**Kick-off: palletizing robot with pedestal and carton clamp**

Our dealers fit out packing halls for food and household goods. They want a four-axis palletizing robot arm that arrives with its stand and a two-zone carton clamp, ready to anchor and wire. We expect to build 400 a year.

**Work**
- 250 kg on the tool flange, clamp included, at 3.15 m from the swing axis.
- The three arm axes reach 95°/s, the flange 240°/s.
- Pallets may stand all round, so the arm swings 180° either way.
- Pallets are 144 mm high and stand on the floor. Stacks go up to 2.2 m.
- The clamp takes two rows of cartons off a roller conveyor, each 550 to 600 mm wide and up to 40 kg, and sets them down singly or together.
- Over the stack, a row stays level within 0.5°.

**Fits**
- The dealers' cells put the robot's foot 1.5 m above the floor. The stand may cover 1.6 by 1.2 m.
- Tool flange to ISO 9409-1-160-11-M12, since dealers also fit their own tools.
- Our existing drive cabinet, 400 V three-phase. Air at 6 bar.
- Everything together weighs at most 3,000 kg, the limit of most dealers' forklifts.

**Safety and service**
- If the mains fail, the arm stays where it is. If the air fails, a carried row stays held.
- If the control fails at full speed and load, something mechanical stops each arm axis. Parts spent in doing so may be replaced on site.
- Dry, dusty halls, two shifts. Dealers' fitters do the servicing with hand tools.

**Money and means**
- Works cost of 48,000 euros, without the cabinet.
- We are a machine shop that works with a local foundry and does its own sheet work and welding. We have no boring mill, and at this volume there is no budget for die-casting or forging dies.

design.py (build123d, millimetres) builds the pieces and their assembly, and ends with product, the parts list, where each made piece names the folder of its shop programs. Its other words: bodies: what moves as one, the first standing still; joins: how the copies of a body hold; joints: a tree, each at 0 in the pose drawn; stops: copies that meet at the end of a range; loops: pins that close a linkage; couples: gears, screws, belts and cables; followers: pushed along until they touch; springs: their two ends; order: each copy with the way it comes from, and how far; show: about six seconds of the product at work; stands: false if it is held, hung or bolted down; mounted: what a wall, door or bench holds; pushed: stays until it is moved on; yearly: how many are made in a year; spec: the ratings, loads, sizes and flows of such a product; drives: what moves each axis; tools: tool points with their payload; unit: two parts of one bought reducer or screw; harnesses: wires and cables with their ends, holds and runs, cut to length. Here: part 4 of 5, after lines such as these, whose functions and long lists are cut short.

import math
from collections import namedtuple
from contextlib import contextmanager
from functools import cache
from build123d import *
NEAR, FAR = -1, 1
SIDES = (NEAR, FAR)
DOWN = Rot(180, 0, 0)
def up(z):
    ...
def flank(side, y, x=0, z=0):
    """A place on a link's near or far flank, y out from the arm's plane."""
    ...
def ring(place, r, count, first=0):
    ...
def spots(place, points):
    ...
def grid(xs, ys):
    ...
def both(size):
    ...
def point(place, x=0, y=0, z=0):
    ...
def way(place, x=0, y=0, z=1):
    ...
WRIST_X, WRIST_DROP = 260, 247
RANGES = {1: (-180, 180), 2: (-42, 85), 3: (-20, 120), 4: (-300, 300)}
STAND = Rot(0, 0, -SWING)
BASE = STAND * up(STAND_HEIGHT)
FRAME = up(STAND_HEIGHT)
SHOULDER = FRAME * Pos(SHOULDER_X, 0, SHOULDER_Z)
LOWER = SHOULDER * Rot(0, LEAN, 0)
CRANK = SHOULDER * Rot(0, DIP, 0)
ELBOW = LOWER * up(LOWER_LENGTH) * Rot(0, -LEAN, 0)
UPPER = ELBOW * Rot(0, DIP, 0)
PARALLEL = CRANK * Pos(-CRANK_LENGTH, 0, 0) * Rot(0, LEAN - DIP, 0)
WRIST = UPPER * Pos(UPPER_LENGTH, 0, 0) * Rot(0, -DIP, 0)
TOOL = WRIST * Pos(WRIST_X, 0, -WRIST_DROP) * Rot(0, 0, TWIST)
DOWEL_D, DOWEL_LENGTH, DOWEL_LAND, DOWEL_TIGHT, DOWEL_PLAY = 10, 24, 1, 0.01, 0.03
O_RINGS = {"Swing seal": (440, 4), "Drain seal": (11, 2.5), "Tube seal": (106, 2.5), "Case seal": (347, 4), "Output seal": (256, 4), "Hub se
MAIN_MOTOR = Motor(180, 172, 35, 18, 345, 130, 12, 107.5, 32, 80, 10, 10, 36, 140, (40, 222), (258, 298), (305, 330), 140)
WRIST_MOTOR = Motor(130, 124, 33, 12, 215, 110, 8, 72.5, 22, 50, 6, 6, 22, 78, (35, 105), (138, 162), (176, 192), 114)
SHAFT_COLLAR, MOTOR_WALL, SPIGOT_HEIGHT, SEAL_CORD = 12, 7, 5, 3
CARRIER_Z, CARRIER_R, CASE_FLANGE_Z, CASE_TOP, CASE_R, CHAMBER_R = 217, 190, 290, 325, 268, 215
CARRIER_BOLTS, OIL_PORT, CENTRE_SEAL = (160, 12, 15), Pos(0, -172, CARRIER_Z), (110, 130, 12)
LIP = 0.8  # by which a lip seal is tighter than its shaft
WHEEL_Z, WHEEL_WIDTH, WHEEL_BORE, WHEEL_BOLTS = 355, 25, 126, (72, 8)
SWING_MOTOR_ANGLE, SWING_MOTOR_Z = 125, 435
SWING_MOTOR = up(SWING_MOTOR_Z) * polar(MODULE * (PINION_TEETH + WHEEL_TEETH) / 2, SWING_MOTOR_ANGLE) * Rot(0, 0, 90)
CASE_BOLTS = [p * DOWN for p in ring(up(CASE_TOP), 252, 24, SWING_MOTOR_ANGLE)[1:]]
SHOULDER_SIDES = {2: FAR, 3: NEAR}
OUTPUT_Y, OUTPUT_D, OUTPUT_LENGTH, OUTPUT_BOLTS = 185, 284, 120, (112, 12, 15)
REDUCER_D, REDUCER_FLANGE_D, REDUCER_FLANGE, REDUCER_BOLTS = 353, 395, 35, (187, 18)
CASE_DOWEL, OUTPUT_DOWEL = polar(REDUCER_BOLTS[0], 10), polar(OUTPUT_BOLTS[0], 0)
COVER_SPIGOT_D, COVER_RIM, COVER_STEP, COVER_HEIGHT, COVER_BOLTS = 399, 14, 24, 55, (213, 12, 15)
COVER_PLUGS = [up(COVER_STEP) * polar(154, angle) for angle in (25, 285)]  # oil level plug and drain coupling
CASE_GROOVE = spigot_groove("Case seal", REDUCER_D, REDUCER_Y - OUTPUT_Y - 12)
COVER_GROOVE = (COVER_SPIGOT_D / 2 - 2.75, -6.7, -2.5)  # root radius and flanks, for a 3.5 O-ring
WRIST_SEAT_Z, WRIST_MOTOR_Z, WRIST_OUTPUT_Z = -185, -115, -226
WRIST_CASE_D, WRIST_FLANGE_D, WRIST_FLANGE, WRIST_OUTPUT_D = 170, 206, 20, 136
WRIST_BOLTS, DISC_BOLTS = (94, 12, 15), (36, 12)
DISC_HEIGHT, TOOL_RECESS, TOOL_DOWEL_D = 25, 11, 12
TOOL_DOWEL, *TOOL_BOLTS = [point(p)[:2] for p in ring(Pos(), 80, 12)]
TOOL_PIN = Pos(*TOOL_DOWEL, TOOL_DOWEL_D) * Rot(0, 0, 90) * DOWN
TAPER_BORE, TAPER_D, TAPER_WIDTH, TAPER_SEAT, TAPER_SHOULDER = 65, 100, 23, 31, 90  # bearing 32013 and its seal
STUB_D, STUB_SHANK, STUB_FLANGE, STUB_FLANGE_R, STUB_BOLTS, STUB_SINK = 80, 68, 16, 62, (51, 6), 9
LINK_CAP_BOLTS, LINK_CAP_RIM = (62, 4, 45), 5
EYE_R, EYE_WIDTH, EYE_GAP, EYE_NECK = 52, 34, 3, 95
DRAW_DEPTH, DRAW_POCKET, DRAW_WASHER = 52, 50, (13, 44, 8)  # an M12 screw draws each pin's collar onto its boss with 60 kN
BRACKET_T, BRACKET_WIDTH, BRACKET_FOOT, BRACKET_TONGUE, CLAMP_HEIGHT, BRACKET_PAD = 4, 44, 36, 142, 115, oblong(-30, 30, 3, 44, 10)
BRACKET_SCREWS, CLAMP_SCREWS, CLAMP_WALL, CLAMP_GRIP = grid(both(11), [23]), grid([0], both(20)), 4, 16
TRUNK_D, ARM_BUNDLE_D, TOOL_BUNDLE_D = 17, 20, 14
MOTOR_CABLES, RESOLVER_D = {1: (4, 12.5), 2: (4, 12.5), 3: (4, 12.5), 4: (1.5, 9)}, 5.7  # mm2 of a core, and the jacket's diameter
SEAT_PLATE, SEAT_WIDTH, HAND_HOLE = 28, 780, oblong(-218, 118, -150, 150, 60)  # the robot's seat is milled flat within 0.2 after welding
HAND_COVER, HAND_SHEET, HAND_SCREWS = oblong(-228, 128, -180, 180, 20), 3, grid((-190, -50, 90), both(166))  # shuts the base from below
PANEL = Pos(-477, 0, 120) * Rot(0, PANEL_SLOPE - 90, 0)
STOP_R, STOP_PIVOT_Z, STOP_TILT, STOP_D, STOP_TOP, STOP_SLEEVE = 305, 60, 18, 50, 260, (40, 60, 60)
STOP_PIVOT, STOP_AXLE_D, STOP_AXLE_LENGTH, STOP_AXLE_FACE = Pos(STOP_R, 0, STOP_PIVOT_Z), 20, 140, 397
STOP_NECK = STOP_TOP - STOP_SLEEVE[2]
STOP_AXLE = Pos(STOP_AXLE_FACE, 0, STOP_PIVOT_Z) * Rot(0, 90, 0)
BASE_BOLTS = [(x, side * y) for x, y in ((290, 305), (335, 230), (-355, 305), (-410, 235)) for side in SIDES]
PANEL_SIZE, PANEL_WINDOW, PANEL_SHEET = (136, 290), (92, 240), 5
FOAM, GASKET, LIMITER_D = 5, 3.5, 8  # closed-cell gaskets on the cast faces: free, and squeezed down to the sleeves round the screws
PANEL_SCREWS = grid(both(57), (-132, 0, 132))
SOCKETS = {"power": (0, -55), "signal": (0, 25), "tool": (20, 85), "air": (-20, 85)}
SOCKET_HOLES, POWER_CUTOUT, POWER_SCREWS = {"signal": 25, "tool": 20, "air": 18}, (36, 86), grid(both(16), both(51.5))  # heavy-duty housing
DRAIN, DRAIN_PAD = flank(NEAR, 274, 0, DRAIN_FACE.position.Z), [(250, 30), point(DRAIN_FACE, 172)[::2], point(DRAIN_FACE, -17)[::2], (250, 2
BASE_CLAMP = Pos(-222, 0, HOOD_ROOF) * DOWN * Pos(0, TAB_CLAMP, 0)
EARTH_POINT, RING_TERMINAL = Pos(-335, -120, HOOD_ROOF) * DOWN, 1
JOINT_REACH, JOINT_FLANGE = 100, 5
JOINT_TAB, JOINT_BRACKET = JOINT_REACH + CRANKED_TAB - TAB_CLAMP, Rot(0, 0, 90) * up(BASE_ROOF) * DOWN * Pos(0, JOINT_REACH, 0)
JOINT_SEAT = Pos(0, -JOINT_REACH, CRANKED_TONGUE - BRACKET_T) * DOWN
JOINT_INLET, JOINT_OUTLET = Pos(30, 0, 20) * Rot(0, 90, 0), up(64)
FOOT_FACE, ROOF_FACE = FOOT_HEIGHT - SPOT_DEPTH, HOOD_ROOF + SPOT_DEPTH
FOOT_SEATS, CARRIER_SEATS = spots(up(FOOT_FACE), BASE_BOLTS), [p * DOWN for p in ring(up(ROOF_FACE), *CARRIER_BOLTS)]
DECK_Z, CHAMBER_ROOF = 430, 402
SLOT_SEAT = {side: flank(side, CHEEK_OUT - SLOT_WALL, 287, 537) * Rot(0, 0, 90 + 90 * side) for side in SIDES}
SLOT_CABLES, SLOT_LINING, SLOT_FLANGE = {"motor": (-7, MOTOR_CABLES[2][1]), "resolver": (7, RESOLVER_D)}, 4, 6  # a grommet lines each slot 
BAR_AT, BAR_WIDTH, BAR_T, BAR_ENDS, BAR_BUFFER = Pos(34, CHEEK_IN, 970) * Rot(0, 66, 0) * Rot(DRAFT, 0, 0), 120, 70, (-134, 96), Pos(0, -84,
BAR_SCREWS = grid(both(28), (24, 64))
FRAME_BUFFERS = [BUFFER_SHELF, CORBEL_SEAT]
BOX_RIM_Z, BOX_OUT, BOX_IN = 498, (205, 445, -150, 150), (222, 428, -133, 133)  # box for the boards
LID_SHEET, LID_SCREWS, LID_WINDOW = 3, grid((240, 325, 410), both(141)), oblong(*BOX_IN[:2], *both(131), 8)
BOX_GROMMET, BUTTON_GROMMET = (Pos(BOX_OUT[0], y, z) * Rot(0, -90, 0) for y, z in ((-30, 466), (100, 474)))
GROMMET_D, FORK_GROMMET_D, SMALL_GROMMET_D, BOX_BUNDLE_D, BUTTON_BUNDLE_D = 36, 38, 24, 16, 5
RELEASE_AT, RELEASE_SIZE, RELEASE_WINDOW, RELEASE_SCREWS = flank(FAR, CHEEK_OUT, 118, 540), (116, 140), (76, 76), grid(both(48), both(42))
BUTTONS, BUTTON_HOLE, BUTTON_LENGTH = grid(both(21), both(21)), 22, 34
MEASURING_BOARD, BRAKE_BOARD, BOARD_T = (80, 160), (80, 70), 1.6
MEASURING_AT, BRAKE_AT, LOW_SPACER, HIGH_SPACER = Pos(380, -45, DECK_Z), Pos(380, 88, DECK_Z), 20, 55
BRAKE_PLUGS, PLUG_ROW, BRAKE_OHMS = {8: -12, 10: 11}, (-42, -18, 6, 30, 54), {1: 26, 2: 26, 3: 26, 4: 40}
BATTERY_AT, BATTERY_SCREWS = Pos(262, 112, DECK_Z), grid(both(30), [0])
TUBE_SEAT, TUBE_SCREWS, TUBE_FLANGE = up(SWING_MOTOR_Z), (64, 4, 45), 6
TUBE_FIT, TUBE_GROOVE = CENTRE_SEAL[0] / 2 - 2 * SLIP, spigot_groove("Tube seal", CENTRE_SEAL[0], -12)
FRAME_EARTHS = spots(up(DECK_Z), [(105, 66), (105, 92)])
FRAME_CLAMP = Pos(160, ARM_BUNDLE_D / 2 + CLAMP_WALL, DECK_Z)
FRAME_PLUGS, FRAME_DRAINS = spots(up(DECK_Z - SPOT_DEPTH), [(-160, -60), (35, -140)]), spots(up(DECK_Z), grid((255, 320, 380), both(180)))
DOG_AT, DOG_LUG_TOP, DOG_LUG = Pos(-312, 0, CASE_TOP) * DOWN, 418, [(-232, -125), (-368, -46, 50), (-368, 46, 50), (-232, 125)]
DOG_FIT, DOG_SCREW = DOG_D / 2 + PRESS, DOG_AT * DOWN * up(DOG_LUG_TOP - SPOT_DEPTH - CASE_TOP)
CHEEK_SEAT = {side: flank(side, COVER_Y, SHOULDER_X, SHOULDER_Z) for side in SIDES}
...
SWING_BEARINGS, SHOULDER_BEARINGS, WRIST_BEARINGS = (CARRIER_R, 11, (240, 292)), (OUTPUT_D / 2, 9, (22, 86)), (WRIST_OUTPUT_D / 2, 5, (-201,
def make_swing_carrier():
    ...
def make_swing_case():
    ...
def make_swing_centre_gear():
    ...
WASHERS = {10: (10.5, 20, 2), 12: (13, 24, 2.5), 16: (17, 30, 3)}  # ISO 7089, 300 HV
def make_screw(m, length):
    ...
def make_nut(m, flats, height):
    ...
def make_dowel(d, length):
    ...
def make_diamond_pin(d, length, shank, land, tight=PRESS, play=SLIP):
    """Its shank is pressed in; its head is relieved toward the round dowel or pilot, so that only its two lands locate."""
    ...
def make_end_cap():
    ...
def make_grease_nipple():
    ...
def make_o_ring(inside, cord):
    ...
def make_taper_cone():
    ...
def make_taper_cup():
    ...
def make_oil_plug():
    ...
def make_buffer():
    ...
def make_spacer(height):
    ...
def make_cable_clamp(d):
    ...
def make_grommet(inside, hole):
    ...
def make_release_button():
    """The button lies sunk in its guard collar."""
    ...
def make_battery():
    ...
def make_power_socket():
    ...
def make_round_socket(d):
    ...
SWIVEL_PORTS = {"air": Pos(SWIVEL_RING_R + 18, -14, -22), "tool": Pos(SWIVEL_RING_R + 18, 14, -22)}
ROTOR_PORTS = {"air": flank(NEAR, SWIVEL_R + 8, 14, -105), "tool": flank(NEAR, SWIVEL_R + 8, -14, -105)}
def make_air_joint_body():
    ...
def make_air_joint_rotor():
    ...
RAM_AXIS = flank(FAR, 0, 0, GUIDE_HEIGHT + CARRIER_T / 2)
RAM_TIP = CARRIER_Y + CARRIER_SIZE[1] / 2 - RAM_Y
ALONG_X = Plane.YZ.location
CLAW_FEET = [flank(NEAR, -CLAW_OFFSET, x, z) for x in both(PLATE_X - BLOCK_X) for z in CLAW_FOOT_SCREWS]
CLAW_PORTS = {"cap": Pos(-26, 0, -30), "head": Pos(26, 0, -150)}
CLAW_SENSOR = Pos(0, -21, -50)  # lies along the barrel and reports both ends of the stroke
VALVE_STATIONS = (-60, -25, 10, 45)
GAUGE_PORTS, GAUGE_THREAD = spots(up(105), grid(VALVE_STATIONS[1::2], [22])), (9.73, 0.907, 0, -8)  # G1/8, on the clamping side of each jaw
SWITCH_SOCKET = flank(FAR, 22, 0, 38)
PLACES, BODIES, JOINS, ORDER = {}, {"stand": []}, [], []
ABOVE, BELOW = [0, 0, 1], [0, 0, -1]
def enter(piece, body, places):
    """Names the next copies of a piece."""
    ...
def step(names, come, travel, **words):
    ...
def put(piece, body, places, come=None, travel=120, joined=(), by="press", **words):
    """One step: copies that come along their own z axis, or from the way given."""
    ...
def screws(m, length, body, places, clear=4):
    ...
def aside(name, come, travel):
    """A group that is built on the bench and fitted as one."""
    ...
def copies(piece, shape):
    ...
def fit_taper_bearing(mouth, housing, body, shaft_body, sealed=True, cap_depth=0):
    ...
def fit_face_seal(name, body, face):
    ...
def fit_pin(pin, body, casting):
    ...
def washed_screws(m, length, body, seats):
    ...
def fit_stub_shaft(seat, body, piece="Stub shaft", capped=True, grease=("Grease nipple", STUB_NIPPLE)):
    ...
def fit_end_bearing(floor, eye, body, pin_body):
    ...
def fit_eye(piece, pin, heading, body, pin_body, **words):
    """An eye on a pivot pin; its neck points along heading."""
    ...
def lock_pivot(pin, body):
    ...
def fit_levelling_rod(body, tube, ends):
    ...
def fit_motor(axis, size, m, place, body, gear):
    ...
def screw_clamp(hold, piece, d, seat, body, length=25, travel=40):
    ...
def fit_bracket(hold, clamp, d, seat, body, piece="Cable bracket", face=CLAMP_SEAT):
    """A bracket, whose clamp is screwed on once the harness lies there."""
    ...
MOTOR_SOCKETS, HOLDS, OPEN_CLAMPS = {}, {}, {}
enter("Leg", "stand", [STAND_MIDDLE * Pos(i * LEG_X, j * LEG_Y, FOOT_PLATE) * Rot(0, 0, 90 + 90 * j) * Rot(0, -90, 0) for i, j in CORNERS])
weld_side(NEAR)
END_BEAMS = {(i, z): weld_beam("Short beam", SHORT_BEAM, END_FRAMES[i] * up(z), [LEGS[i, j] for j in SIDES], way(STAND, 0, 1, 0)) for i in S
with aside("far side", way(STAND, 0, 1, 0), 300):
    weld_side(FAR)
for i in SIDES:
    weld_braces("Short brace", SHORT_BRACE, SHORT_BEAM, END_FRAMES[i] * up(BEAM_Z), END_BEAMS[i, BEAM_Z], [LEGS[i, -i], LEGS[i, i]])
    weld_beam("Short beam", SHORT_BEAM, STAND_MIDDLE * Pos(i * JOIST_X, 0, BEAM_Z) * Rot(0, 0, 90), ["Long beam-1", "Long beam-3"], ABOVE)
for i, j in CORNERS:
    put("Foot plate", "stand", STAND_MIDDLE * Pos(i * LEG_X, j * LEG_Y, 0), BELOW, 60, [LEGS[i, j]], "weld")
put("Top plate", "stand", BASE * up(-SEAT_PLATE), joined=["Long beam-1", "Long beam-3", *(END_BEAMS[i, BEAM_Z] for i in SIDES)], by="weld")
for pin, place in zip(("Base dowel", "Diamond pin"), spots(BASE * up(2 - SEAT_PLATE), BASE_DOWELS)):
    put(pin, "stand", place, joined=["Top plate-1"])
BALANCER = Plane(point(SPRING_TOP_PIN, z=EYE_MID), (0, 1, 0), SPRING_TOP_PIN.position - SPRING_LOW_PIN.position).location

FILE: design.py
with aside("robot", ABOVE, 200):
    # ---- axis 1, built on the upturned frame
    put("Frame", "frame", FRAME)
    with aside("swing reducer", BELOW, 200):
        case = enter("Swing case", "frame", FRAME) + enter("Swing main bearing", "frame", [FRAME * up(z) for z in SWING_BEARINGS[2]])
        wheel = FRAME * Rot(0, 0, SWING_MOTOR_ANGLE)
        step(case + enter("Swing carrier", "stand", BASE) + enter("Swing centre gear", "swing wheel", wheel), None, 0)
        fit_face_seal("Swing seal", "frame", FRAME * up(CASE_TOP))
        fit_face_seal("Drain seal", "stand", BASE * OIL_PORT * DOWN)
        put("Centre seal", "stand", BASE * up(CARRIER_Z), BELOW, 40, ["Swing carrier-1"])
        put("Swing wheel", "swing wheel", wheel * up(WHEEL_Z))
        screws(8, 40, "swing wheel", ring(wheel * up(WHEEL_Z + WHEEL_WIDTH), *WHEEL_BOLTS))
    screws(12, 55, "frame", [FRAME * p * up(CASE_TOP - CASE_FLANGE_Z) for p in CASE_BOLTS])
    put("Stop dog", "frame", FRAME * DOG_AT, joined=["Frame-1"])
    washed_screws(12, 50, "frame", [FRAME * DOG_SCREW])
    with aside("base", BELOW, 200):
        put("Base", "stand", BASE)
        STOP_AT = BASE * STOP_PIVOT * Rot(STOP_TILT, 0, 0)
        put("Swing stop", "swing stop", STOP_AT, travel=180)
        put("Stop axle", "stand", BASE * STOP_AXLE * up(-STOP_AXLE_LENGTH), travel=170, joined=["Base-1"])
        put("Stop sleeve", "swing stop", STOP_AT * up(STOP_NECK), travel=60, joined=["Swing stop-1"])
    washed_screws(16, 60, "stand", [BASE * p for p in CARRIER_SEATS])
    put("Oil plug", "stand", BASE * DRAIN, travel=30)
    put("Oil plug", "frame", [FRAME * p for p in FRAME_PLUGS], travel=30)
    with aside("cable tube", ABOVE, 300):
        put("Cable tube", "frame", FRAME * TUBE_SEAT)
        put("Tube seal", "frame", FRAME * TUBE_SEAT * up(sum(TUBE_GROOVE[1:]) / 2), BELOW, 240)
    put("Tube washer", "frame", ring(FRAME * TUBE_SEAT * up(TUBE_FLANGE), *TUBE_SCREWS), travel=20)
    screws(6, 20, "frame", ring(FRAME * TUBE_SEAT * up(TUBE_FLANGE + 1.6), *TUBE_SCREWS))
    fit_motor(1, "Main", MAIN_MOTOR, FRAME * SWING_MOTOR, "frame", "Swing pinion")
    for seat in FRAME_BUFFERS:
        put("Buffer", "frame", FRAME * seat, travel=20)
    put("Buffer bar", "frame", FRAME * BAR_AT, way(BAR_AT, z=-1), 30)
    screws(20, 100, "frame", [p * DOWN for p in spots(FRAME * BAR_AT * up(-BAR_T), BAR_SCREWS)])
    put("Buffer", "frame", FRAME * BAR_AT * BAR_BUFFER, travel=20)
    for pin in (FRAME_ANCHOR, FRAME_SPRING):
        fit_pin(FRAME * pin, "frame", "Frame-1")

    # ---- boards, brake release buttons and brackets
    for board, spacer, height, at, size in (("Measuring board", "Low spacer", LOW_SPACER, MEASURING_AT, MEASURING_BOARD), ("Brake board", "High spacer", HIGH_SPACER, BRAKE_AT, BRAKE_BOARD)):
        put(spacer, "frame", spots(FRAME * at, board_holes(size)), travel=90)
        put(board, "frame", FRAME * at * up(height), travel=70)
        screws(4, 8, "frame", spots(FRAME * at * up(height + BOARD_T), board_holes(size)))
    put("Battery", "frame", FRAME * BATTERY_AT, travel=90)
    screws(4, 10, "frame", spots(FRAME * BATTERY_AT * up(2), BATTERY_SCREWS))
    put("Grommet", "frame", FRAME * BOX_GROMMET, travel=30, joined=["Frame-1"], by="snap")
    put("Small grommet", "frame", FRAME * BUTTON_GROMMET, travel=30, joined=["Frame-1"], by="snap")
    RELEASE_FACE = FRAME * RELEASE_AT * up(LID_SHEET)
    with aside("release plate", way(RELEASE_FACE), 60):
        put("Release plate", "frame", FRAME * RELEASE_AT)
        put("Release button", "frame", spots(RELEASE_FACE, BUTTONS), travel=50)
        put("Button nut", "frame", [p * DOWN for p in spots(FRAME * RELEASE_AT, BUTTONS)], travel=40)
    screws(6, 12, "frame", spots(RELEASE_FACE, RELEASE_SCREWS))
    fit_bracket("base", "Trunk clamp", TRUNK_D, BASE * BASE_CLAMP, "stand", "Cranked bracket", TAB_BACK)
    fit_bracket("frame", "Arm clamp", ARM_BUNDLE_D, FRAME * FRAME_CLAMP, "frame")
    AIR_JOINT = BASE * JOINT_BRACKET * JOINT_SEAT
    with aside("air joint", BELOW, 200):
        put("Joint bracket", "stand", BASE * JOINT_BRACKET)
        step(enter("Air joint body", "stand", AIR_JOINT) + enter("Air joint rotor", "frame", AIR_JOINT), ABOVE, 90)
        screws(4, 10, "stand", spots(AIR_JOINT * up(JOINT_FLANGE), CLAMP_SCREWS))
    screws(6, 12, "stand", spots(BASE * JOINT_BRACKET * up(BRACKET_T), BRACKET_SCREWS))
    for side in SHOULDER_SIDES.values():
        put("Slot grommet", "frame", FRAME * SLOT_SEAT[side], way(SLOT_SEAT[side], z=-1), 40, ["Frame-1"], "snap")

    # ---- axes 2 and 3
    with aside("lower arm", way(Rot(0, 55, 0)), 900):
        put("Lower arm", "lower arm", LOWER)
        for buffer, seat in zip(("Buffer", "Tail buffer"), HEEL_BUFFERS):
            put(buffer, "lower arm", LOWER * seat, travel=40)
        fit_pin(SPRING_TOP_PIN, "lower arm", "Lower arm-1")
        fit_bracket("foot", "Arm clamp", ARM_BUNDLE_D, LOWER * LOWER_CLAMP, "lower arm", "Cranked bracket", TAB_FRONT)
        put("Fork grommet", "lower arm", LOWER * FORK_GROMMET, travel=40, joined=["Lower arm-1"], by="snap")
        fit_taper_bearing(LOWER * flank(NEAR, FOOT_HUB_Y), "Lower arm-1", "lower arm", "crank", cap_depth=FOOT_CAP_DEPTH)
        put("Grease nipple", "lower arm", LOWER * FOOT_NIPPLE * up(-3), travel=30)
        put("Crank", "crank", CRANK, [0, -1, 0], 250)
        fit_stub_shaft(CRANK * CRANK_STUB, "crank", capped=False, grease=("Grease plug", STUB_NIPPLE))
    for (axis, side), body in zip(SHOULDER_SIDES.items(), ("lower arm", "crank")):
        output, seat = (LOWER if side == FAR else CRANK) * flank(side, OUTPUT_Y), FRAME * CHEEK_SEAT[side] * Rot(0, 0, 90 + 90 * side)
        with aside(f"reducer {axis}", way(seat), 200):
            case = enter("Shoulder case", "frame", SHOULDER * flank(side, OUTPUT_Y)) + enter("Shoulder main bearing", "frame", [output * up(z) for z in SHOULDER_BEARINGS[2]])
            carrier = enter("Shoulder output", body, output)
            step(case + carrier, None, 0)
            put("Case seal", "frame", output * up(sum(CASE_GROOVE[1:]) / 2), way(seat, z=-1), 80)
            fit_face_seal("Output seal", body, output * DOWN)
            fit_face_seal("Hub seal", body, output * DOWN)
            for on, part, face, spot in (("frame", case[0], FRAME * REDUCER_SEAT[side], CASE_DOWEL), (body, carrier[0], output, OUTPUT_DOWEL)):
                lands = Rot(0, 0, bearing_of((0, 0), point(spot)) + 90)
                put("Reducer dowel", on, face * spot * lands * up(DOWEL_LENGTH / 2) * DOWN, way(seat, z=-1), 20, [part])
        screws(12, 60, "frame", ring(FRAME * REDUCER_SEAT[side] * up(REDUCER_FLANGE), *REDUCER_BOLTS))
        screws(16, 150, body, ring(output * up(OUTPUT_LENGTH), *OUTPUT_BOLTS))
        with aside(f"gearbox cover {axis}", way(seat), 60):
            put("Gearbox cover", "frame", seat)
            put("Cover seal", "frame", seat * up(sum(COVER_GROOVE[1:]) / 2), way(seat, z=-1), 30)
        screws(10, 30, "frame", ring(seat * up(COVER_RIM), *COVER_BOLTS))
        for plug, port in zip(("Oil plug", "Drain coupling"), COVER_PLUGS):
            put(plug, "frame", seat * port, travel=30)
        fit_motor(axis, "Main", MAIN_MOTOR, seat * up(COVER_HEIGHT), "frame", "Shoulder input gear")

    # ---- elbow and parallel rod
    with aside("upper arm", way(UPPER), 400):
        put("Upper arm", "upper arm", UPPER)
        for hubs, fork, cap_depth in ((ELBOW_HUBS, "lower arm", ELBOW_CAP_DEPTH), (WRIST_HUBS, "wrist", 0)):
            for hub in hubs:
                fit_taper_bearing(UPPER * hub, "Upper arm-1", "upper arm", fork, cap_depth=cap_depth)
        fit_bracket("elbow", "Arm clamp", ARM_BUNDLE_D, UPPER * UPPER_CLAMP_IN, "upper arm", "Cranked bracket", TAB_FRONT)
        fit_bracket("forearm", "Arm clamp", ARM_BUNDLE_D, UPPER * UPPER_CLAMP_OUT, "upper arm")
    fit_stub_shaft(LOWER * ELBOW_LUGS[0], "lower arm", "Link shaft", False, ("Grease nipple", LINK_NIPPLE))
    fit_stub_shaft(LOWER * ELBOW_LUGS[1], "lower arm")
    with aside("parallel rod", way(CRANK, -1, 0, 0), 200):
        put("Parallel rod", "parallel rod", PARALLEL)
        for seat, fork in zip(PARALLEL_SEATS, ("crank", "upper arm")):
            fit_end_bearing(PARALLEL * seat.place * up(-seat.depth), "Parallel rod-1", "parallel rod", fork)
    for place, body, casting in ((CRANK, "crank", "Crank-1"), (UPPER, "upper arm", "Upper arm-1")):
        put("Fork pin", body, place * ROD_FORK[0], travel=115, joined=[casting])
        put("Fork sleeve", body, place * ROD_FORK[1], travel=70)
        screws(12, 40, body, [place * ROD_FORK[1] * up(-7)])

    # ---- wrist and axis 4
    AXIS_4 = WRIST * Pos(WRIST_X, 0, 0)
    with aside("wrist", way(UPPER, 1, 0, 0), 300):
        put("Tilt housing", "wrist", WRIST)
        fit_pin(WRIST * WRIST_HORN, "wrist", "Tilt housing-1")
        case = enter("Wrist case", "wrist", AXIS_4) + enter("Wrist main bearing", "wrist", [AXIS_4 * up(z) for z in WRIST_BEARINGS[2]])
        step(case + enter("Wrist output", "tool", TOOL * up(WRIST_DROP)), BELOW, 150)
        screws(8, 35, "wrist", ring(WRIST * WRIST_SEAT * up(WRIST_FLANGE), *WRIST_BOLTS))
        fit_motor(4, "Wrist", WRIST_MOTOR, AXIS_4 * up(WRIST_MOTOR_Z) * Rot(0, 0, 180), "wrist", "Wrist input gear")
        with aside("turning disc", BELOW, 60):
            put("Turning disc", "tool", TOOL)
            put("Tool dowel", "tool", TOOL * TOOL_PIN, BELOW, 40, ["Turning disc-1"])
        screws(10, 25, "tool", ring(TOOL * up(TOOL_RECESS) * DOWN, *DISC_BOLTS))
        put("Stop pin", "wrist", WRIST * STAY_AT, travel=40)
        fit_bracket("wrist", "Arm clamp", ARM_BUNDLE_D, WRIST * WRIST_CLAMP, "wrist")
        OPEN_CLAMPS["horn"] = ("Tool clamp", TOOL_BUNDLE_D, WRIST * HORN_CLAMP, "wrist")
    for lug in WRIST_LUGS:
        fit_stub_shaft(WRIST * lug, "wrist")

    # ---- levelling linkage
    with aside("link", [0, -1, 0], 200):
        put("Link", "link", ELBOW)
        for hub in LINK_HUBS:
            fit_taper_bearing(ELBOW * hub, "Link-1", "link", "lower arm", hub is LINK_HUBS[1])
        for pin in (LINK_REAR, LINK_FRONT):
            fit_pin(ELBOW * pin, "link", "Link-1")
    put("Link lock nut", "lower arm", ELBOW * LINK_HUBS[0] * up(TAPER_WIDTH - TAPER_SEAT), travel=40)
    put("Link cap", "link", ELBOW * LINK_HUBS[0], travel=40)
    screws(6, 16, "link", ring(ELBOW * LINK_HUBS[0] * up(LINK_CAP_RIM), *LINK_CAP_BOLTS))
    put("Grease nipple", "link", ELBOW * LINK_HUBS[0] * CAP_NIPPLE, travel=30)
    fit_levelling_rod("lower rod", "Lower rod tube", [(FRAME * FRAME_ANCHOR, "frame"), (ELBOW * LINK_REAR, "link")])
    fit_levelling_rod("upper rod", "Upper rod tube", [(ELBOW * LINK_FRONT, "link"), (WRIST * WRIST_HORN, "wrist")])

    # ---- the harness goes in and is clamped, and base and box are shut
    for hold, clamp in OPEN_CLAMPS.items():
        screw_clamp(hold, *clamp)
    EARTHS = {"earth": ("stand", BASE * EARTH_POINT), "lower arm earth": ("lower arm", LOWER * LOWER_EARTH * Rot(0, 0, -90)), "upper arm earth": ("upper arm", UPPER * UPPER_EARTH * Rot(0, 0, 90)),
              **{f"frame earth {k + 1}": ("frame", FRAME * p * Rot(0, 0, 170)) for k, p in enumerate(FRAME_EARTHS)}}
    for body, seat in EARTHS.values():
        screws(6, 10, body, [seat * up(RING_TERMINAL)])
    put("Connector gasket", "stand", BASE * PANEL, travel=40)
    put("Gasket sleeve", "stand", spots(BASE * PANEL, PANEL_SCREWS), travel=15)
    PLATE_FACE = BASE * PANEL * up(GASKET + PANEL_SHEET)
    with aside("connector plate", way(PLATE_FACE), 80):
        put("Connector plate", "stand", BASE * PANEL * up(GASKET))
        put("Power socket", "stand", PLATE_FACE * Pos(*SOCKETS["power"], 0), travel=40)
        screws(4, 10, "stand", spots(PLATE_FACE * Pos(*SOCKETS["power"], 5), POWER_SCREWS))
        for name in SOCKET_HOLES:
            put(f"{name.title()} socket", "stand", PLATE_FACE * Pos(*SOCKETS[name], 0), travel=40)
            put(f"{name.title()} socket nut", "stand", PLATE_FACE * Pos(*SOCKETS[name], -PANEL_SHEET) * DOWN, travel=30)
    screws(6, 20, "stand", spots(PLATE_FACE, PANEL_SCREWS))
    LID_WAY = [[0, 0, 8], [0, -46, 0], [400, 0, 0]]
    put("Lid gasket", "frame", FRAME * up(BOX_RIM_Z), path=LID_WAY)
    LID_ROWS = [([(x, y) for x, y in LID_SCREWS if side * y > 0], [[0, 0, 22], [0, -side * 120, 0], [400, 0, 0]]) for side in SIDES]
    for row, path in LID_ROWS:
        put("Gasket sleeve", "frame", spots(FRAME * up(BOX_RIM_Z), row), path=path)
    put("Board lid", "frame", FRAME * up(BOX_RIM_Z + GASKET), path=LID_WAY)
    for row, path in LID_ROWS:
        put("Screw M6x16", "frame", spots(FRAME * up(BOX_RIM_Z + GASKET + LID_SHEET), row), path=path)

    # ---- balancer, closed under a press
    with aside("balancer", [0, 1, 0], 250):
        guide, rod, head = BALANCER * up(CAN_TOP - CAN_LENGTH), BALANCER * up(EYE_NECK - BALANCER_LENGTH), BALANCER * up(CAN_TOP)
        put("Balancer guide", "balancer", guide)
        put("Guide bush", "balancer", guide * up(GUIDE_TOP - 1 - BUSH_LENGTH), joined=["Balancer guide-1"])
        put("Guide bush", "balancer", guide * up(WIPER_FLOOR + 1 + BUSH_LENGTH) * DOWN, joined=["Balancer guide-1"])
        put("Rod wiper", "balancer", guide * up(WIPER_FLOOR) * DOWN, joined=["Balancer guide-1"])
        put("Spring tube", "balancer", guide * up(CAN_SPIGOT + PISTON_PILOT), joined=["Balancer guide-1"])
        for name, spring in SPRINGS.items():
            put(name, "balancer", BALANCER * up(SPRING_SEAT_Z + spring.step), travel=600)
        with aside("pull rod", way(BALANCER), 700):
            put("Pull rod", "pull rod", rod)
            put("Piston", "pull rod", BALANCER * up(PISTON_Z))
            put("Piston nut", "pull rod", BALANCER * up(PISTON_Z + PISTON_HEIGHT - PISTON_HUB), travel=40)
        put("Balancer tube", "balancer", guide, travel=700)
        put("Balancer head", "balancer", head)
        for k, seat in enumerate(JACK_SEATS):
            with aside(f"jacking screw {k + 1}", way(head), JACK_LENGTH):
                put("Jacking screw", "balancer", head * seat * up(JACK_PARKED))
                put("Jacking nut", "balancer", head * seat, way(head, z=-1), JACK_LENGTH)
        for p in CAN_SCREW_PLACES:
            screws(8, 16, "balancer", [end * p * up(CAN_D / 2 - CAN_FIT) for end in (guide * up(CAN_SPIGOT / 2), head * up(-CAN_SPIGOT / 2))])
        fit_end_bearing(*fit_eye("Balancer eye", SPRING_TOP_PIN, way(BALANCER, z=-1), "balancer", "lower arm"))
        fit_end_bearing(*fit_eye("Balancer eye", SPRING_LOW_PIN, way(BALANCER), "pull rod", "frame"))
    lock_pivot(SPRING_TOP_PIN, "lower arm")
    lock_pivot(SPRING_LOW_PIN, "frame")
for side in SIDES:
    seats, clear = spots(BASE * up(FOOT_FACE), [p for p in BASE_BOLTS if side * p[1] > 0]), point(STAND, y=500 * side)
    put("Base washer", "stand", seats, path=[[0, 0, 30], clear])
    put("Base bolt", "stand", [p * up(4) for p in seats], path=[[0, 0, 80], clear])
put("Hand hole cover", "stand", BASE * up(-SEAT_PLATE - HAND_SHEET), BELOW, 160)
screws(6, 12, "stand", [p * DOWN for p in spots(BASE * up(-SEAT_PLATE - HAND_SHEET), HAND_SCREWS)])

# ---- gripper
SWIVEL = AXIS_4 * up(-WRIST_DROP)
with aside("swivel", BELOW, 150):
    step(enter("Swivel rotor", "tool", TOOL) + enter("Swivel ring", "wrist", SWIVEL), None, 0)
    put("Tool dowel", "tool", TOOL * up(-SWIVEL_HEIGHT) * TOOL_PIN, BELOW, 40, ["Swivel rotor-1"])
DECK_TOP, DECK_UNDER = TOOL * up(GRIP_TOP), TOOL * up(GRIP_UNDER)
ZONES = {"left": TOOL * Pos(-JAW_X, 0, 0), "right": TOOL * Pos(JAW_X, 0, 0)}
with aside("gripper", BELOW, 200):
    put("Deck", "tool", DECK_UNDER)
    put("Neck", "tool", DECK_TOP)
    washed_screws(10, 35, "tool", ring(DECK_TOP * up(NECK_FLANGE), *NECK_BOLTS))
    fixed = DECK_UNDER * flank(NEAR, -FIXED_Y - FIXED_T)
    put("Fixed jaw", "tool", fixed, BELOW)
    put("Gusset", "tool", [DECK_UNDER * Pos(x - FIXED_T / 2, FIXED_Y + FIXED_T, 0) * ALONG_X for x in both(GUSSET_X)], BELOW)
    screws(8, 40, "tool", spots(DECK_TOP, DECK_SCREWS))
    screws(8, 40, "tool", spots(fixed * up(FIXED_T), grid(both(GUSSET_X), GUSSET_SIDE_SCREWS)))
    put("Jaw pad", "tool", fixed * Pos(0, FIXED_PAD_HEIGHT / 2 - FIXED_HEIGHT, FIXED_T), travel=40, joined=["Fixed jaw-1"], by="glue")
    for unit, at, holes in (("Valve terminal", VALVES_AT, VALVE_SCREWS), ("Regulator", REGULATOR_AT, UNIT_SCREWS), ("Junction box", HUB_AT, UNIT_SCREWS)):
        put(unit, "tool", DECK_TOP * at)
        screws(6, 20, "tool", spots(DECK_TOP * at * up(7), holes))
    put("Pressure switch", "tool", [DECK_TOP * VALVES_AT * p * Rot(0, 0, turn) for p, turn in zip(GAUGE_PORTS, (90, 55))], travel=30)
    for k, (zone, middle) in enumerate(ZONES.items()):
        jaw, claws, piston = f"{zone} jaw", f"{zone} claws", f"{zone} claw piston"
        for hold, seat in zip((jaw, claws), HOSE_CLAMPS[2 * k:]):
            screw_clamp(hold, "Tool clamp", TOOL_BUNDLE_D, DECK_UNDER * seat, "tool")
        for rail in RAILS[2 * k:2 * k + 2]:
            guide = enter("Rail", "tool", DECK_UNDER * rail) + enter("Slider", jaw, DECK_UNDER * Pos(0, SLIDER_Y - RAIL_Y, 0) * rail)
            step(guide, BELOW, 60)
            covered = RAIL_Y - SLIDER_Y
            screws(5, 20, "tool", spots(DECK_UNDER * rail * up(9), [(0, y) for y in RAIL_SCREWS if y != covered]))
            put("Screw M5x20", "tool", DECK_UNDER * rail * Pos(0, covered, 9), travel=24, aside={guide[1]: [80 * v for v in way(TOOL, 0, 1, 0)]})
        put("Jaw carrier", jaw, middle * Pos(0, CARRIER_Y, PLATE_TOP), BELOW)
        screws(5, 20, jaw, [p for x in both(RAIL_X) for p in spots(middle * Pos(x, SLIDER_Y, PLATE_TOP) * DOWN, SLIDER_SCREWS)])
        ram = DECK_UNDER * RAMS[k]
        step(enter("Clamp cylinder", "tool", ram) + enter("Clamp piston", jaw, ram), BELOW, 120)
        screws(8, 25, "tool", spots(ram * up(9), RAM_SCREWS))
        screws(6, 25, jaw, spots(ram * RAM_AXIS * up(RAM_TIP + 10), grid(RAM_LUG_SCREWS, [0])))
        for x in both(PLATE_X):
            hung = middle * Pos(x, JAW_Y, PLATE_TOP) * Rot(0, 180, 0)
            name = put("Clamp plate", jaw, hung)
            screws(10, 25, jaw, spots(hung * up(PLATE_T), PLATE_SCREWS))
            put("Plate pad", jaw, hung * flank(FAR, PLATE_T, 0, PLATE_HEIGHT - 20 - PLATE_PAD[1] / 2), travel=40, joined=[name], by="glue")
        axle, outward = middle * Pos(0, CLAW_Y, CLAW_Z) * ALONG_X, way(TOOL, 0, -1, 0)
        with aside(claws, outward, 150):
            shaft = put("Claw shaft", claws, axle)
            lever = put("Claw lever", claws, axle * up(-CLAW_T / 2) * Rot(0, 0, LEVER_SHUT - CLAW_DRAWN), travel=220, joined=[shaft], by="weld")  # TIG
            for x in sorted(CLAW_X, key=abs):
                put("Claw", claws, axle * up(x - CLAW_T / 2) * Rot(0, 0, -CLAW_DRAWN), way(axle, z=x), 200, [shaft], "weld")
            put("Lever bush", claws, PLACES["Claw lever"][k] * Pos(LEVER_REACH, 0, 0), travel=20, joined=[lever])
            blocks = [middle * flank(NEAR, -JAW_Y, side * (PLATE_X + BLOCK_X), CLAW_Z) * Rot(0, 0, 90 - 90 * side) for side in SIDES]
            for seat in blocks:
                put("Pillow block", jaw, seat, way(seat, 1, 0, 0), 40)
        screws(6, 16, jaw, [p for seat in blocks for p in spots(seat * up(7), grid([0], BLOCK_SCREWS))])
        foot = middle * Pos(0, JAW_Y - CLAW_OFFSET, CLAW_FOOT_Z)
        tilter = foot * Rot(CLAW_SLANT, 0, 0)
        step(enter("Cylinder foot", jaw, foot) + enter("Claw cylinder", f"{zone} claw barrel", tilter) + enter("Claw piston", piston, tilter), outward, 100)
        screws(6, 16, jaw, [foot * p * up(7) for p in CLAW_FEET], 90)
        clevis = tilter * up(-CLAW_REACH) * ALONG_X * up(11)
        put("Clevis pin", piston, clevis, travel=45)
        put("Clevis nut", piston, clevis * up(-CLEVIS_SHOULDER) * DOWN, travel=16)
washed_screws(12, 160, "tool", spots(TOOL * up(-SWIVEL_HEIGHT - NECK_TOP) * DOWN, TOOL_BOLTS))

# ================================================================ wiring
# Supply rails, all from the cabinet, whose stop button opens the drives' contactors and drops RELEASE, so that the brakes fall in:
#   three phases for each motor, 400 V, from its own drive: power socket, four cores through axis 1, a jacketed and screened cable, its M23 plug (630 V, 28 A, for 4 mm2)
#     the drives are set to 23 A r.m.s. and 58 at peak on axes 2 and 3, to 17 and 42 on axis 1, and to 4.5 and 13 on axis 4
#   +24V, 0.2 A, for the measuring board: signal socket, J5; the 3.6 V battery on J7 keeps the turn counts for 14 months without it
#   RELEASE and SERVICE_24V, 24 V, 3.4 and 1 A, each fused 4 A there: J5, link, the brake board's diodes or a release button, J1 to J4, brake
#   TOOL_24V, 0.5 A, fused 2 A there, with the field bus: tool socket, slip ring, junction box, which drives the four valves and reads ten inputs:
#     a row is lifted only with its PRESSURE (over 5 bar) on, JAW_EMPTY off and CLAW_SHUT on, and set down only with CLAW_OPEN on
#   air, 6 bar: coupling, rotary joint of axis 1, rotary union of axis 4, regulator, valve terminal, cylinders
# Earth: a core and the screen to each motor, whose bare flange bonds frame and wrist; a wire from the power socket to the base, and one from the frame to each arm.
# Resolver, thermistor and brake have three, one and one twisted pairs, in a screened cable with an M17 plug of its own.
# Axis 1 twists nothing over 3.3 across: loose fine-stranded cores and three thin cables, greased in a closed insulating sleeve, by 460 degrees a metre where they bear 545.
def motor_signals(axis):
    return ["EXC", "VMID", f"SIN{axis}", "VMID", f"COS{axis}", "VMID", f"PTC{axis}", "GND", f"BRAKE{axis}", "BRAKE_0V"]


FEED_NETS, FEED_AMPS = ["+24V", "GND", "BUS_A", "BUS_B", "RELEASE", "SERVICE_24V", "BRAKE_0V", "BRAKE_0V"], [0.2, 0.2, 0.03, 0.03, 3.4, 1, 1.7, 1.7]
LINK_NETS = [*(f"BRAKE{axis}" for axis in RANGES), *FEED_NETS[4:]]
TOOL_NETS, TOOL_AMPS, CAN_PINS = ["TOOL_24V", "TOOL_0V", "CAN_H", "CAN_L"], [0.5, 0.5, 0.05, 0.05], (2, 3, 4, 5)  # M12 to CiA 303-1, the screen on pin 1
SWITCH_PINS = (1, 3, 4, 2)  # M8 to IEC 60947-5-2
COLOURS = "white brown green yellow grey pink blue red black violet".split()  # DIN 47100
PHASES = {"U": (1, "brown"), "V": (2, "black"), "W": (6, "grey"), "PE": (3, "green-yellow")}
MOTOR_AMPS, PLUG_KINDS = {1: 17, 2: 23, 3: 23, 4: 4.5}, {"motor": "M23 6", "resolver": "M17 12"}
FORWARD, BACKWARD = Rot(0, 90, 0), Rot(0, -90, 0)
ANGLED_PLUGS = {1: {"exit": BELOW}}  # keeps the swing motor's cable clear of the lower arm


def end(on, by, place, **words):
    return {"on": on, "by": by, "at": point(place), "out": way(place), "row": way(place, 1, 0, 0), **words}


def breakout(place):
    return {"at": point(place), "along": way(place)}


def led(place, *points):
    return [point(place, *p) for p in points]


def cable(kind, d, start, finish, nets, amps, pins=range(1, 11)):
    return {"kind": kind, "d": d, "from": start, "to": finish, "cores": [[net, str(pin), str(pin), colour, a] for net, pin, colour, a in zip(nets, pins, COLOURS, amps)]}


def hose(d, start, finish):
    return {"kind": f"black PU hose {d}x{0.75 * d:g}", "d": d, "from": start, "to": finish}


def motor_nets(axis):
    return [(phase + str(axis) * (phase != "PE"), pin, colour, MOTOR_AMPS[axis] * (phase != "PE")) for phase, (pin, colour) in PHASES.items()]


def motor_cores(axis):
    return [[net, f"power.{4 * axis - 3 + k}", f"jacket {axis}.{k + 1}", f"{MOTOR_CABLES[axis][0]} mm2 PTFE flex 600 V {colour}", amps]
            for k, (net, _, colour, amps) in enumerate(motor_nets(axis))]


def motor_cable(axis):
    size, d = MOTOR_CABLES[axis]
    return {"kind": f"black 4x{size} screened robot cable 600 V", "d": d, "from": f"jacket {axis}", "to": f"motor {axis}",
            "cores": [[net, str(k + 1), str(pin), colour, amps] for k, (net, pin, colour, amps) in enumerate(motor_nets(axis))]}


def sensor_cable(start, finish, *signals):
    return cable(f"{2 + len(signals)}x0.25 robot cable", 4.3, start, finish, [*TOOL_NETS[:2], *signals], [0.02] * 4, SWITCH_PINS)


def resolver_cable(axis):
    return cable("5x2x0.25 screened robot cable", RESOLVER_D, f"J{axis}", f"resolver {axis}", motor_signals(axis), [0.03] * 8 + [round(24 / BRAKE_OHMS[axis], 1)] * 2)


def dressed(cover, *via):
    return {"via": list(via), "cover": cover}


def jumper(name, a, b, via, **words):
    return {"name": name, "ends": {"a": a, "b": b}, "runs": [["a", *via, "b"]], **words}


def jacket_end(at, heading):
    return {"by": "strip", "body": "frame", "at": point(FRAME, *at), "along": way(FRAME, *heading)}


def behind_plate(socket, by, depth, pitch):
    return end(f"{socket.title()} socket-1", by, PLATE_FACE * Pos(*SOCKETS[socket], -depth) * DOWN * Rot(0, 0, 90), pitch=pitch)


ROBOT_HARNESS = {
    "name": "Robot", "after": "@upper rod",
    "ends": {"power": behind_plate("power", "ferrule", 16, 4), "signal": behind_plate("signal", "solder", 14, 2.2), "tool": behind_plate("tool", "solder", 14, 3),
             "air": end("Air joint rotor-1", "fitting", AIR_JOINT * JOINT_OUTLET),
             **{name: end(f"Screw M6x10-{k + 1}", "ring M6", seat * BACKWARD) for k, (name, (_, seat)) in enumerate(EARTHS.items())},
             "jacket 1": jacket_end((200, 120, 562), (-1, 0.5, 0)), "jacket 4": jacket_end((250, 8, 566), (1, 0.2, 1)),
             **{f"jacket {axis}": jacket_end((262, side * 50, 540), (0.6, side, 0)) for axis, side in SHOULDER_SIDES.items()},
             **{f"{plug} {axis}": end(cover, PLUG_KINDS[plug], place, keyed="coded inserts", **ANGLED_PLUGS.get(axis, {})) for (plug, axis), (cover, place) in MOTOR_SOCKETS.items()},
             **{f"J{k}": {"board": "Measuring board-1", "ref": f"J{k}", "keyed": "numbered sleeves"} for k in range(1, 6)},
             "union": end("Swivel ring-1", "fitting", SWIVEL * SWIVEL_PORTS["air"]), "slip ring": end("Swivel ring-1", "M12 5", SWIVEL * SWIVEL_PORTS["tool"])},
    "holds": {**{name: {**HOLDS[name], "after": HOLDS[name]["by"]} for name in OPEN_CLAMPS},
              "box": {"by": "Grommet-1", **breakout(FRAME * BOX_GROMMET * up(-8))}, "shank": {"by": "Fork grommet-1", **breakout(LOWER * FORK_GROMMET * up(-8))},
              **{f"{plug} slot {axis}": {"by": f"Slot grommet-{axis - 1}", **breakout(FRAME * SLOT_SEAT[side] * Pos(x, 0, -SLOT_FLANGE / 2))}
                 for axis, side in SHOULDER_SIDES.items() for plug, (x, _) in SLOT_CABLES.items()},
              "base fork": breakout(BASE * Pos(-275, 0, 46) * FORWARD), "frame fork": breakout(FRAME * Pos(195, 0, DECK_Z + CLAMP_HEIGHT) * FORWARD),
              "wrist fork": breakout(WRIST * Pos(305, 240, -35)), "tool fork": breakout(WRIST * Pos(410, -15, -130))},
    "runs": [dressed("ties", "power", 220, "base fork"), dressed("ties", "signal", 220, "base fork"), ["tool", 240, "base fork"],
             ["power", 200, "earth"], ["base fork", 54, "base"],
             dressed("sleeve", "base", 805, *led(BASE, (-120, -4, 50), (-32, -16, 140), (-22, -20, 220), (-20, -22, 440)), point(FRAME, 25, -12, 535), "frame"),
             ["air", 560, *led(FRAME, (0, 0, 300), (0, 4, 440), (45, 6, 530)), "frame"], ["frame", 35, "frame fork"],
             *([f"frame earth {k + 1}", 230, point(FRAME, 185, 55 + 15 * k, 505), point(FRAME, 225, 40, 535), "frame fork"] for k in range(2)),
             dressed("sleeve", "frame fork", 185, point(FRAME, 255, 60, 558), "jacket 1"), ["jacket 1", 305, *led(FRAME, (90, 154, 585), (40, 154, 670)), "motor 1"],
             ["frame fork", 555, *led(FRAME, (265, 75, 548), (185, 160, 556), (80, 184, 590), (25, 188, 670)), "resolver 1"],
             *(run for axis, side in SHOULDER_SIDES.items() for run in (
                 dressed("sleeve", "frame fork", 90, f"jacket {axis}"), [f"jacket {axis}", 245, f"motor slot {axis}", 485, point(FRAME, 300 + 12 * side, 600 * side, 550), f"motor {axis}"],
                 ["frame fork", 335, point(FRAME, 270, 70 * side, 525), f"resolver slot {axis}", 495, point(FRAME, 300 - 12 * side, 600 * side, 550), f"resolver {axis}"])),
             dressed("ties", "frame fork", 400, *led(FRAME, (245, -40, 535), (200, -75, 522), (125, -80, 495), (100, -50, 470), (150, -30, 466)), "box"),
             *(["box", length, f"J{k + 1}"] for k, length in enumerate((140, 130, 125, 125, 135))),
             dressed("sleeve", "frame fork", 62, "jacket 4"),
             dressed("braid", "jacket 4", 720, point(FRAME, 285, 20, 640), point(SHOULDER, 0, 35, 0), point(LOWER, 60, 38, 190), "foot", 650, *led(LOWER, (75, 20, 650), (38, 5, 850)), "shank",
                     630, *led(LOWER, (0, 0, 1080), (-20, 0, 1220)), point(UPPER, 80, -20, 45), "elbow",
                     870, *led(UPPER, (620, -20, 55), (780, 10, 50), (845, 75, 48), (930, 175, 42)), "forearm"),
             ["foot", 195, *led(LOWER, (92, 80, 380), (92, 150, 385)), "lower arm earth"], ["forearm", 190, point(UPPER, 970, 130, 65), "upper arm earth"],
             dressed("braid", "forearm", 570, point(WRIST, -40, 225, 40), "wrist", 220, point(WRIST, 265, 245, -115), "wrist fork"),
             ["wrist fork", 175, point(WRIST, 290, 215, 45), "motor 4"], ["wrist fork", 195, point(WRIST, 265, 210, 45), "resolver 4"],
             dressed("braid", "wrist fork", 620, *led(WRIST, (325, 200, 130), (338, 70, 260), (340, -45, 275)), "horn", 330, *led(WRIST, (385, -75, 60), (418, -40, -50)), "tool fork"),
             ["tool fork", 150, "union"], ["tool fork", 115, "slip ring"]],
    "wires": [["PE", "power.17", "earth.1", "4 mm2 green-yellow"], *(core for axis in RANGES for core in motor_cores(axis)),
              *(["PE", f"frame earth {k + 1}.1", f"{arm} arm earth.1", "4 mm2 PTFE flex green-yellow"] for k, arm in enumerate(("lower", "upper"))),
              *([net, f"signal.{k + 1}", f"J5.{k + 1}", f"0.5 mm2 PTFE flex {COLOURS[k]}", a] for k, (net, a) in enumerate(zip(FEED_NETS, FEED_AMPS)) if "BUS" not in net)],
    "cables": [*(lead(axis) for axis in RANGES for lead in (motor_cable, resolver_cable)),
               cable("1x2x0.25 screened robot cable", 3.3, "signal", "J5", FEED_NETS[2:4], FEED_AMPS[2:4], (3, 4)),
               cable("2x0.25 robot cable", 3.3, "tool", "slip ring", TOOL_NETS[:2], TOOL_AMPS[:2], CAN_PINS[:2]),  # both go into a plug with a twin gland
               cable("1x2x0.25 screened robot cable", 3.3, "tool", "slip ring", TOOL_NETS[2:], TOOL_AMPS[2:], CAN_PINS[2:]), hose(10, "air", "union")],
}
BUTTON_HARNESS = {
    "name": "Release buttons", "after": "@upper rod",
    "ends": {"board": {"board": "Brake board-1", "ref": "J2"},
             **{f"button {axis}": end(f"Release button-{axis}", "lead", place * up(-BUTTON_LENGTH) * DOWN, pitch=4) for axis, place in zip(RANGES, PLACES["Release button"])}},
    "holds": {"box": {"by": "Small grommet-1", **breakout(FRAME * BUTTON_GROMMET * up(-8))}, "fork": breakout(RELEASE_FACE * up(-95))},
    "runs": [*([f"button {axis}", 75, "fork"] for axis in RANGES), dressed("sleeve", "fork", 205, point(FRAME, 135, 130, 490), "box"), ["box", 125, "board"]],
    "wires": [wire for axis in RANGES for wire in (["SERVICE_24V", f"board.{axis}", f"button {axis}.1", "0.5 mm2 PTFE red", 1],
                                                   [f"PRESS{axis}", f"board.{axis + 5}", f"button {axis}.2", f"0.5 mm2 PTFE {COLOURS[axis - 1]}", 1])],
}
VALVES, REGULATOR, HUB = (DECK_TOP * at for at in (VALVES_AT, REGULATOR_AT, HUB_AT))


def valve_ports(station, side):
    return end("Valve terminal-1", "fitting", VALVES * flank(side, 50, VALVE_STATIONS[station], 25), pitch=15)


def hub_input(by, y, z):
    return end("Junction box-1", by, HUB * Pos(40, y, z) * FORWARD, keyed="numbered sleeves")


def jaw_harness(k, zone, side):
    ram = DECK_UNDER * RAMS[k] * RAM_AXIS
    face = Pos(-side * 33, 0, 0) * Rot(0, -90 * side, 0)
    over = led(DECK_TOP, (60, -138, 45), (-250, -120, 20)) if side < 0 else []
    return {"name": f"{zone.title()} jaw", "holds": {"clamp": HOLDS[f"{zone} jaw"]},
            "ends": {"valve": valve_ports(2 * k + 1, FAR), "hub": end("Junction box-1", "M8 4", HUB * flank(FAR, 52, -100 + 45 * k, 45), keyed="numbered sleeves"),
                     **{name: end(f"Clamp cylinder-{k + 1}", by, ram * Pos(0, y, z) * face)
                        for name, by, y, z in (("head", "fitting", 0, 15), ("cap", "fitting", 12, RAM_LENGTH - 15), ("switch", "lead", -14, RAM_LENGTH - 24))}},
            "runs": [["valve", (610, 210)[k], *over, "clamp"], ["hub", (205, 735)[k], *(led(DECK_TOP, (-200, -140, 60), (60, -135, 65), (280, -70, 25)) * k), "clamp"],
                     ["clamp", 210, *led(DECK_TOP, (side * 320, 85, -10), (side * 295, 75, -55)), "head"], ["clamp", 320, point(DECK_TOP, side * 305, 200, -25), "cap"],
                     ["clamp", 310, point(DECK_TOP, side * 290, 190, -45), "switch"]],
            "cables": [hose(8, "valve", "head"), hose(8, "valve", "cap"), sensor_cable("hub", "switch", f"JAW{k + 1}_OPEN", f"JAW{k + 1}_EMPTY")]}


def claw_harness(k, zone, side):
    over = led(DECK_TOP, (60, -305, 20), (-140, -300, 15)) if side < 0 else []
    cylinder, place = f"Claw cylinder-{k + 1}", PLACES["Claw cylinder"][k]
    return {"name": f"{zone.title()} claws", "holds": {"clamp": HOLDS[f"{zone} claws"]},
            "ends": {"valve": valve_ports(2 * k, NEAR), **{name: end(cylinder, "fitting", place * port) for name, port in CLAW_PORTS.items()},
                     "sensor": end(cylinder, "lead", place * CLAW_SENSOR), "hub": hub_input("M8 4", -40, 70 - 25 * k)},
            "runs": [["valve", (390, 96)[k], *over, "clamp"], ["hub", (175, 425)[k], *led(DECK_TOP, *([(-135, -290, 52), (-175, -300, 28)], [(140, -300, 35)])[k]), "clamp"],
                     *(["clamp", length, point(ZONES[zone], CLAW_PORTS[name].position.X / 2, -440, GRIP_TOP - 50), name] for name, length in (("cap", 335), ("head", 390))),
                     ["clamp", 350, point(ZONES[zone], 0, -455, GRIP_TOP - 50), "sensor"]],
            "cables": [hose(8, "valve", "head"), hose(8, "valve", "cap"), sensor_cable("hub", "sensor", f"CLAW{k + 1}_OPEN", f"CLAW{k + 1}_SHUT")]}


def pressure_harness(k, zone, side):
    return jumper(f"{zone.title()} pressure", end(f"Pressure switch-{k + 1}", "M8 4", PLACES["Pressure switch"][k] * SWITCH_SOCKET, keyed="numbered sleeves"), hub_input("M8 4", 29 + 11 * side, 20),
                  [(360, 435)[k], point(DECK_TOP, -30, -185 + 12 * side, 25)], cables=[sensor_cable("a", "b", f"PRESSURE{k + 1}")])


HARNESSES = [
    ROBOT_HARNESS,
    BUTTON_HARNESS,
    jumper("Base air", behind_plate("air", "fitting", 14, 0), end("Air joint body-1", "fitting", AIR_JOINT * JOINT_INLET), [570, *led(BASE, (-250, 110, 80), (-70, 135, 75))],
           after="@upper rod", cables=[hose(10, "a", "b")]),
    jumper("Brake link", {"board": "Measuring board-1", "ref": "J6", "keyed": "numbered sleeves"}, {"board": "Brake board-1", "ref": "J1"},
           [165, *led(FRAME, (370, 72, 456), (310, 84, 462), (300, 76, 484))], after="@upper rod",
           wires=[[net, f"a.{k + 1}", f"b.{k + 1}", f"0.5 mm2 {COLOURS[k]}", a] for k, (net, a) in enumerate(zip(LINK_NETS, [1] * 4 + FEED_AMPS[4:]))]),
    jumper("Battery", end("Battery-1", "lead", FRAME * BATTERY_AT * flank(NEAR, 15, 0, 12)), {"board": "Measuring board-1", "ref": "J7"},
           [205, *led(FRAME, (290, 55, 470), (380, 25, 482))], after="@upper rod", wires=[["VBAT", "a.1", "b.1", "AWG24 red", 0.01], ["GND", "a.2", "b.2", "AWG24 black", 0.01]]),
    jumper("Air supply", end("Swivel rotor-1", "fitting", TOOL * ROTOR_PORTS["air"]), end("Regulator-1", "fitting", REGULATOR * flank(FAR, 30, 0, 45)),
           [565, *led(DECK_TOP, (70, -150, 172), (300, -135, 130), (410, -180, 55))], cables=[hose(10, "a", "b")]),
    jumper("Valve air", end("Regulator-1", "fitting", REGULATOR * Pos(-30, 0, 45) * BACKWARD), end("Valve terminal-1", "fitting", VALVES * Pos(90, -15, 30) * FORWARD), [140],
           cables=[hose(10, "a", "b")]),
    jumper("Field bus", end("Swivel rotor-1", "M12 5", TOOL * ROTOR_PORTS["tool"], keyed="violet sleeve"), end("Junction box-1", "M12 5", HUB * Pos(40, 25, 60) * FORWARD, keyed="bus in is male, valves female"),
           [255, point(DECK_TOP, -50, -215, 130)], cables=[cable("2x2x0.34 screened cable", 5.1, "a", "b", TOOL_NETS, TOOL_AMPS, CAN_PINS)]),
    jumper("Valve cable", end("Junction box-1", "M12 5", HUB * Pos(40, -10, 35) * FORWARD), end("Valve terminal-1", "M12 5", VALVES * Pos(-90, 0, 32) * BACKWARD), [245],
           cables=[cable("5x0.34 cable", 5.6, "a", "b", ["VALVE1", "VALVE2", "TOOL_0V", "VALVE3", "VALVE4"], [0.07, 0.07, 0.28, 0.07, 0.07])]),
    *(harness(k, zone, side) for k, (zone, side) in enumerate(zip(ZONES, SIDES)) for harness in (jaw_harness, claw_harness, pressure_harness)),
]


if __name__ == "__main__":
    assembly = Compound(children=[
        *copies("Leg", make_leg()),  # Leg
        *copies("Long beam", make_long_beam()),  # Long beam
        *copies("Long brace", make_long_brace()),  # Long brace
        *copies("Short beam", make_short_beam()),  # Short beam
        *copies("Short brace", make_short_brace()),  # Short brace
        *copies("Foot plate", make_foot_plate()),  # Foot plate
        *copies("Top plate", make_top_plate()),  # Top plate
        *copies("Base dowel", make_dowel(20, 60)),  # Base dowel
        *copies("Diamond pin", make_diamond_pin(20, 60, SEAT_PLATE - 2, 6)),  # Diamond pin
        *copies("Frame", make_frame()),  # Frame
        *copies("Swing case", make_swing_case()),  # Swing case
        *copies("Swing main bearing", make_main_bearing(*SWING_BEARINGS[:2])),  # Swing main bearing
        *copies("Swing carrier", make_swing_carrier()),  # Swing carrier
        *copies("Swing centre gear", make_swing_centre_gear()),  # Swing centre gear
        *copies("Swing seal", make_o_ring(*O_RINGS["Swing seal"])),  # Swing seal
        *copies("Drain seal", make_o_ring(*O_RINGS["Drain seal"])),  # Drain seal
        *copies("Centre seal", sleeve(CENTRE_SEAL[0] - LIP, *CENTRE_SEAL[1:])),  # Centre seal
        *copies("Swing wheel", make_swing_wheel()),  # Swing wheel
        *copies("Screw M8x40", make_screw(8, 40)),  # Screw M8x40
        *copies("Screw M12x55", make_screw(12, 55)),  # Screw M12x55
        *copies("Stop dog", make_stop_dog()),  # Stop dog
        *copies("Screw M12x50", make_screw(12, 50)),  # Screw M12x50
        *copies("Buffer bar", make_buffer_bar()),  # Buffer bar
        *copies("Draw washer", sleeve(*DRAW_WASHER)),  # Draw washer
        *copies("Base", make_base()),  # Base
        *copies("Swing stop", make_swing_stop()),  # Swing stop
        *copies("Stop axle", make_dowel(STOP_AXLE_D, STOP_AXLE_LENGTH)),  # Stop axle
        *copies("Stop sleeve", sleeve(STOP_SLEEVE[0] - LIP, *STOP_SLEEVE[1:])),  # Stop sleeve
        *copies("Washer M16", sleeve(*WASHERS[16])),  # Washer M16
        *copies("Screw M16x60", make_screw(16, 60)),  # Screw M16x60
        *copies("Screw M20x100", make_screw(20, 100)),  # Screw M20x100
        *copies("Oil plug", make_oil_plug()),  # Oil plug
        *copies("Cable tube", make_cable_tube()),  # Cable tube
        *copies("Tube seal", make_o_ring(*O_RINGS["Tube seal"])),  # Tube seal
        *copies("Tube washer", sleeve(6.4, 12, 1.6)),  # Tube washer
        *copies("Screw M6x20", make_screw(6, 20)),  # Screw M6x20
        *copies("Main motor case", make_motor_case(MAIN_MOTOR)),  # Main motor case
        *copies("Main motor stator", make_motor_stator(MAIN_MOTOR)),  # Main motor stator
        *copies("Main motor brake", make_motor_brake(MAIN_MOTOR)),  # Main motor brake
        *copies("Main motor resolver", make_motor_resolver(MAIN_MOTOR)),  # Main motor resolver
        *copies("Main motor cover", make_motor_cover(MAIN_MOTOR)),  # Main motor cover
        *copies("Main motor bearing", make_motor_bearing(MAIN_MOTOR)),  # Main motor bearing
        *copies("Main motor rotor", make_motor_rotor(MAIN_MOTOR)),  # Main motor rotor
        *copies("Main motor seal", make_o_ring(MAIN_MOTOR.seal, SEAL_CORD)),  # Main motor seal
        *copies("Swing pinion", make_swing_pinion()),  # Swing pinion
        *copies("Pinion washer", sleeve(11, 44, 4)),  # Pinion washer
        *copies("Screw M10x25", make_screw(10, 25)),  # Screw M10x25
        *copies("Screw M12x35", make_screw(12, 35)),  # Screw M12x35
        *copies("Buffer", make_buffer()),  # Buffer
        *copies("Tail buffer", make_buffer()),  # Tail buffer
        *copies("Pivot pin", make_pivot_pin()),  # Pivot pin
        *copies("Low spacer", make_spacer(LOW_SPACER)),  # Low spacer
        *copies("Measuring board", make_measuring_board()),  # Measuring board
        *copies("Screw M4x8", make_screw(4, 8)),  # Screw M4x8
        *copies("High spacer", make_spacer(HIGH_SPACER)),  # High spacer
        *copies("Brake board", make_brake_board()),  # Brake board
        *copies("Battery", make_battery()),  # Battery
        *copies("Screw M4x10", make_screw(4, 10)),  # Screw M4x10
        *copies("Grommet", make_grommet(BOX_BUNDLE_D, GROMMET_D)),  # Grommet
        *copies("Fork grommet", make_grommet(ARM_BUNDLE_D, FORK_GROMMET_D)),  # Fork grommet
        *copies("Small grommet", make_grommet(BUTTON_BUNDLE_D, SMALL_GROMMET_D)),  # Small grommet
        *copies("Release plate", make_release_plate()),  # Release plate
        *copies("Release button", make_release_button()),  # Release button
        *copies("Button nut", make_nut(BUTTON_HOLE, 25, 3)),  # Button nut
        *copies("Cranked bracket", make_cranked_bracket()),  # Cranked bracket
        *copies("Cable bracket", make_cable_bracket()),  # Cable bracket
        *copies("Joint bracket", make_joint_bracket()),  # Joint bracket
        *copies("Air joint body", make_air_joint_body()),  # Air joint body
        *copies("Air joint rotor", make_air_joint_rotor()),  # Air joint rotor
        *copies("Slot grommet", make_slot_grommet()),  # Slot grommet
        *copies("Trunk clamp", make_cable_clamp(TRUNK_D)),  # Trunk clamp
        *copies("Screw M4x20", make_screw(4, 20)),  # Screw M4x20
        *copies("Screw M6x12", make_screw(6, 12)),  # Screw M6x12
        *copies("Screw M6x10", make_screw(6, 10)),  # Screw M6x10
        *copies("Connector gasket", make_connector_gasket()),  # Connector gasket
        *copies("Gasket sleeve", sleeve(6.3, LIMITER_D, GASKET)),  # Gasket sleeve
        *copies("Connector plate", make_connector_plate()),  # Connector plate
        *copies("Power socket", make_power_socket()),  # Power socket
        *copies("Signal socket", make_round_socket(SOCKET_HOLES["signal"])),  # Signal socket
        *copies("Signal socket nut", make_nut(25, 30, 4)),  # Signal socket nut
        *copies("Tool socket", make_round_socket(SOCKET_HOLES["tool"])),  # Tool socket
        *copies("Tool socket nut", make_nut(20, 24, 4)),  # Tool socket nut
        *copies("Air socket", make_round_socket(SOCKET_HOLES["air"])),  # Air socket
        *copies("Air socket nut", make_nut(18, 22, 4)),  # Air socket nut
        *copies("Lower arm", make_lower_arm()),  # Lower arm
        *copies("Arm clamp", make_cable_clamp(ARM_BUNDLE_D)),  # Arm clamp
        *copies("End cap", make_end_cap()),  # End cap
        *copies("Taper cone", make_taper_cone()),  # Taper cone
        *copies("Taper cup", make_taper_cup()),  # Taper cup
        *copies("Shaft seal", sleeve(STUB_D - LIP, TAPER_D, 7)),  # Shaft seal
        *copies("Grease nipple", make_grease_nipple()),  # Grease nipple
        *copies("Crank", make_crank()),  # Crank
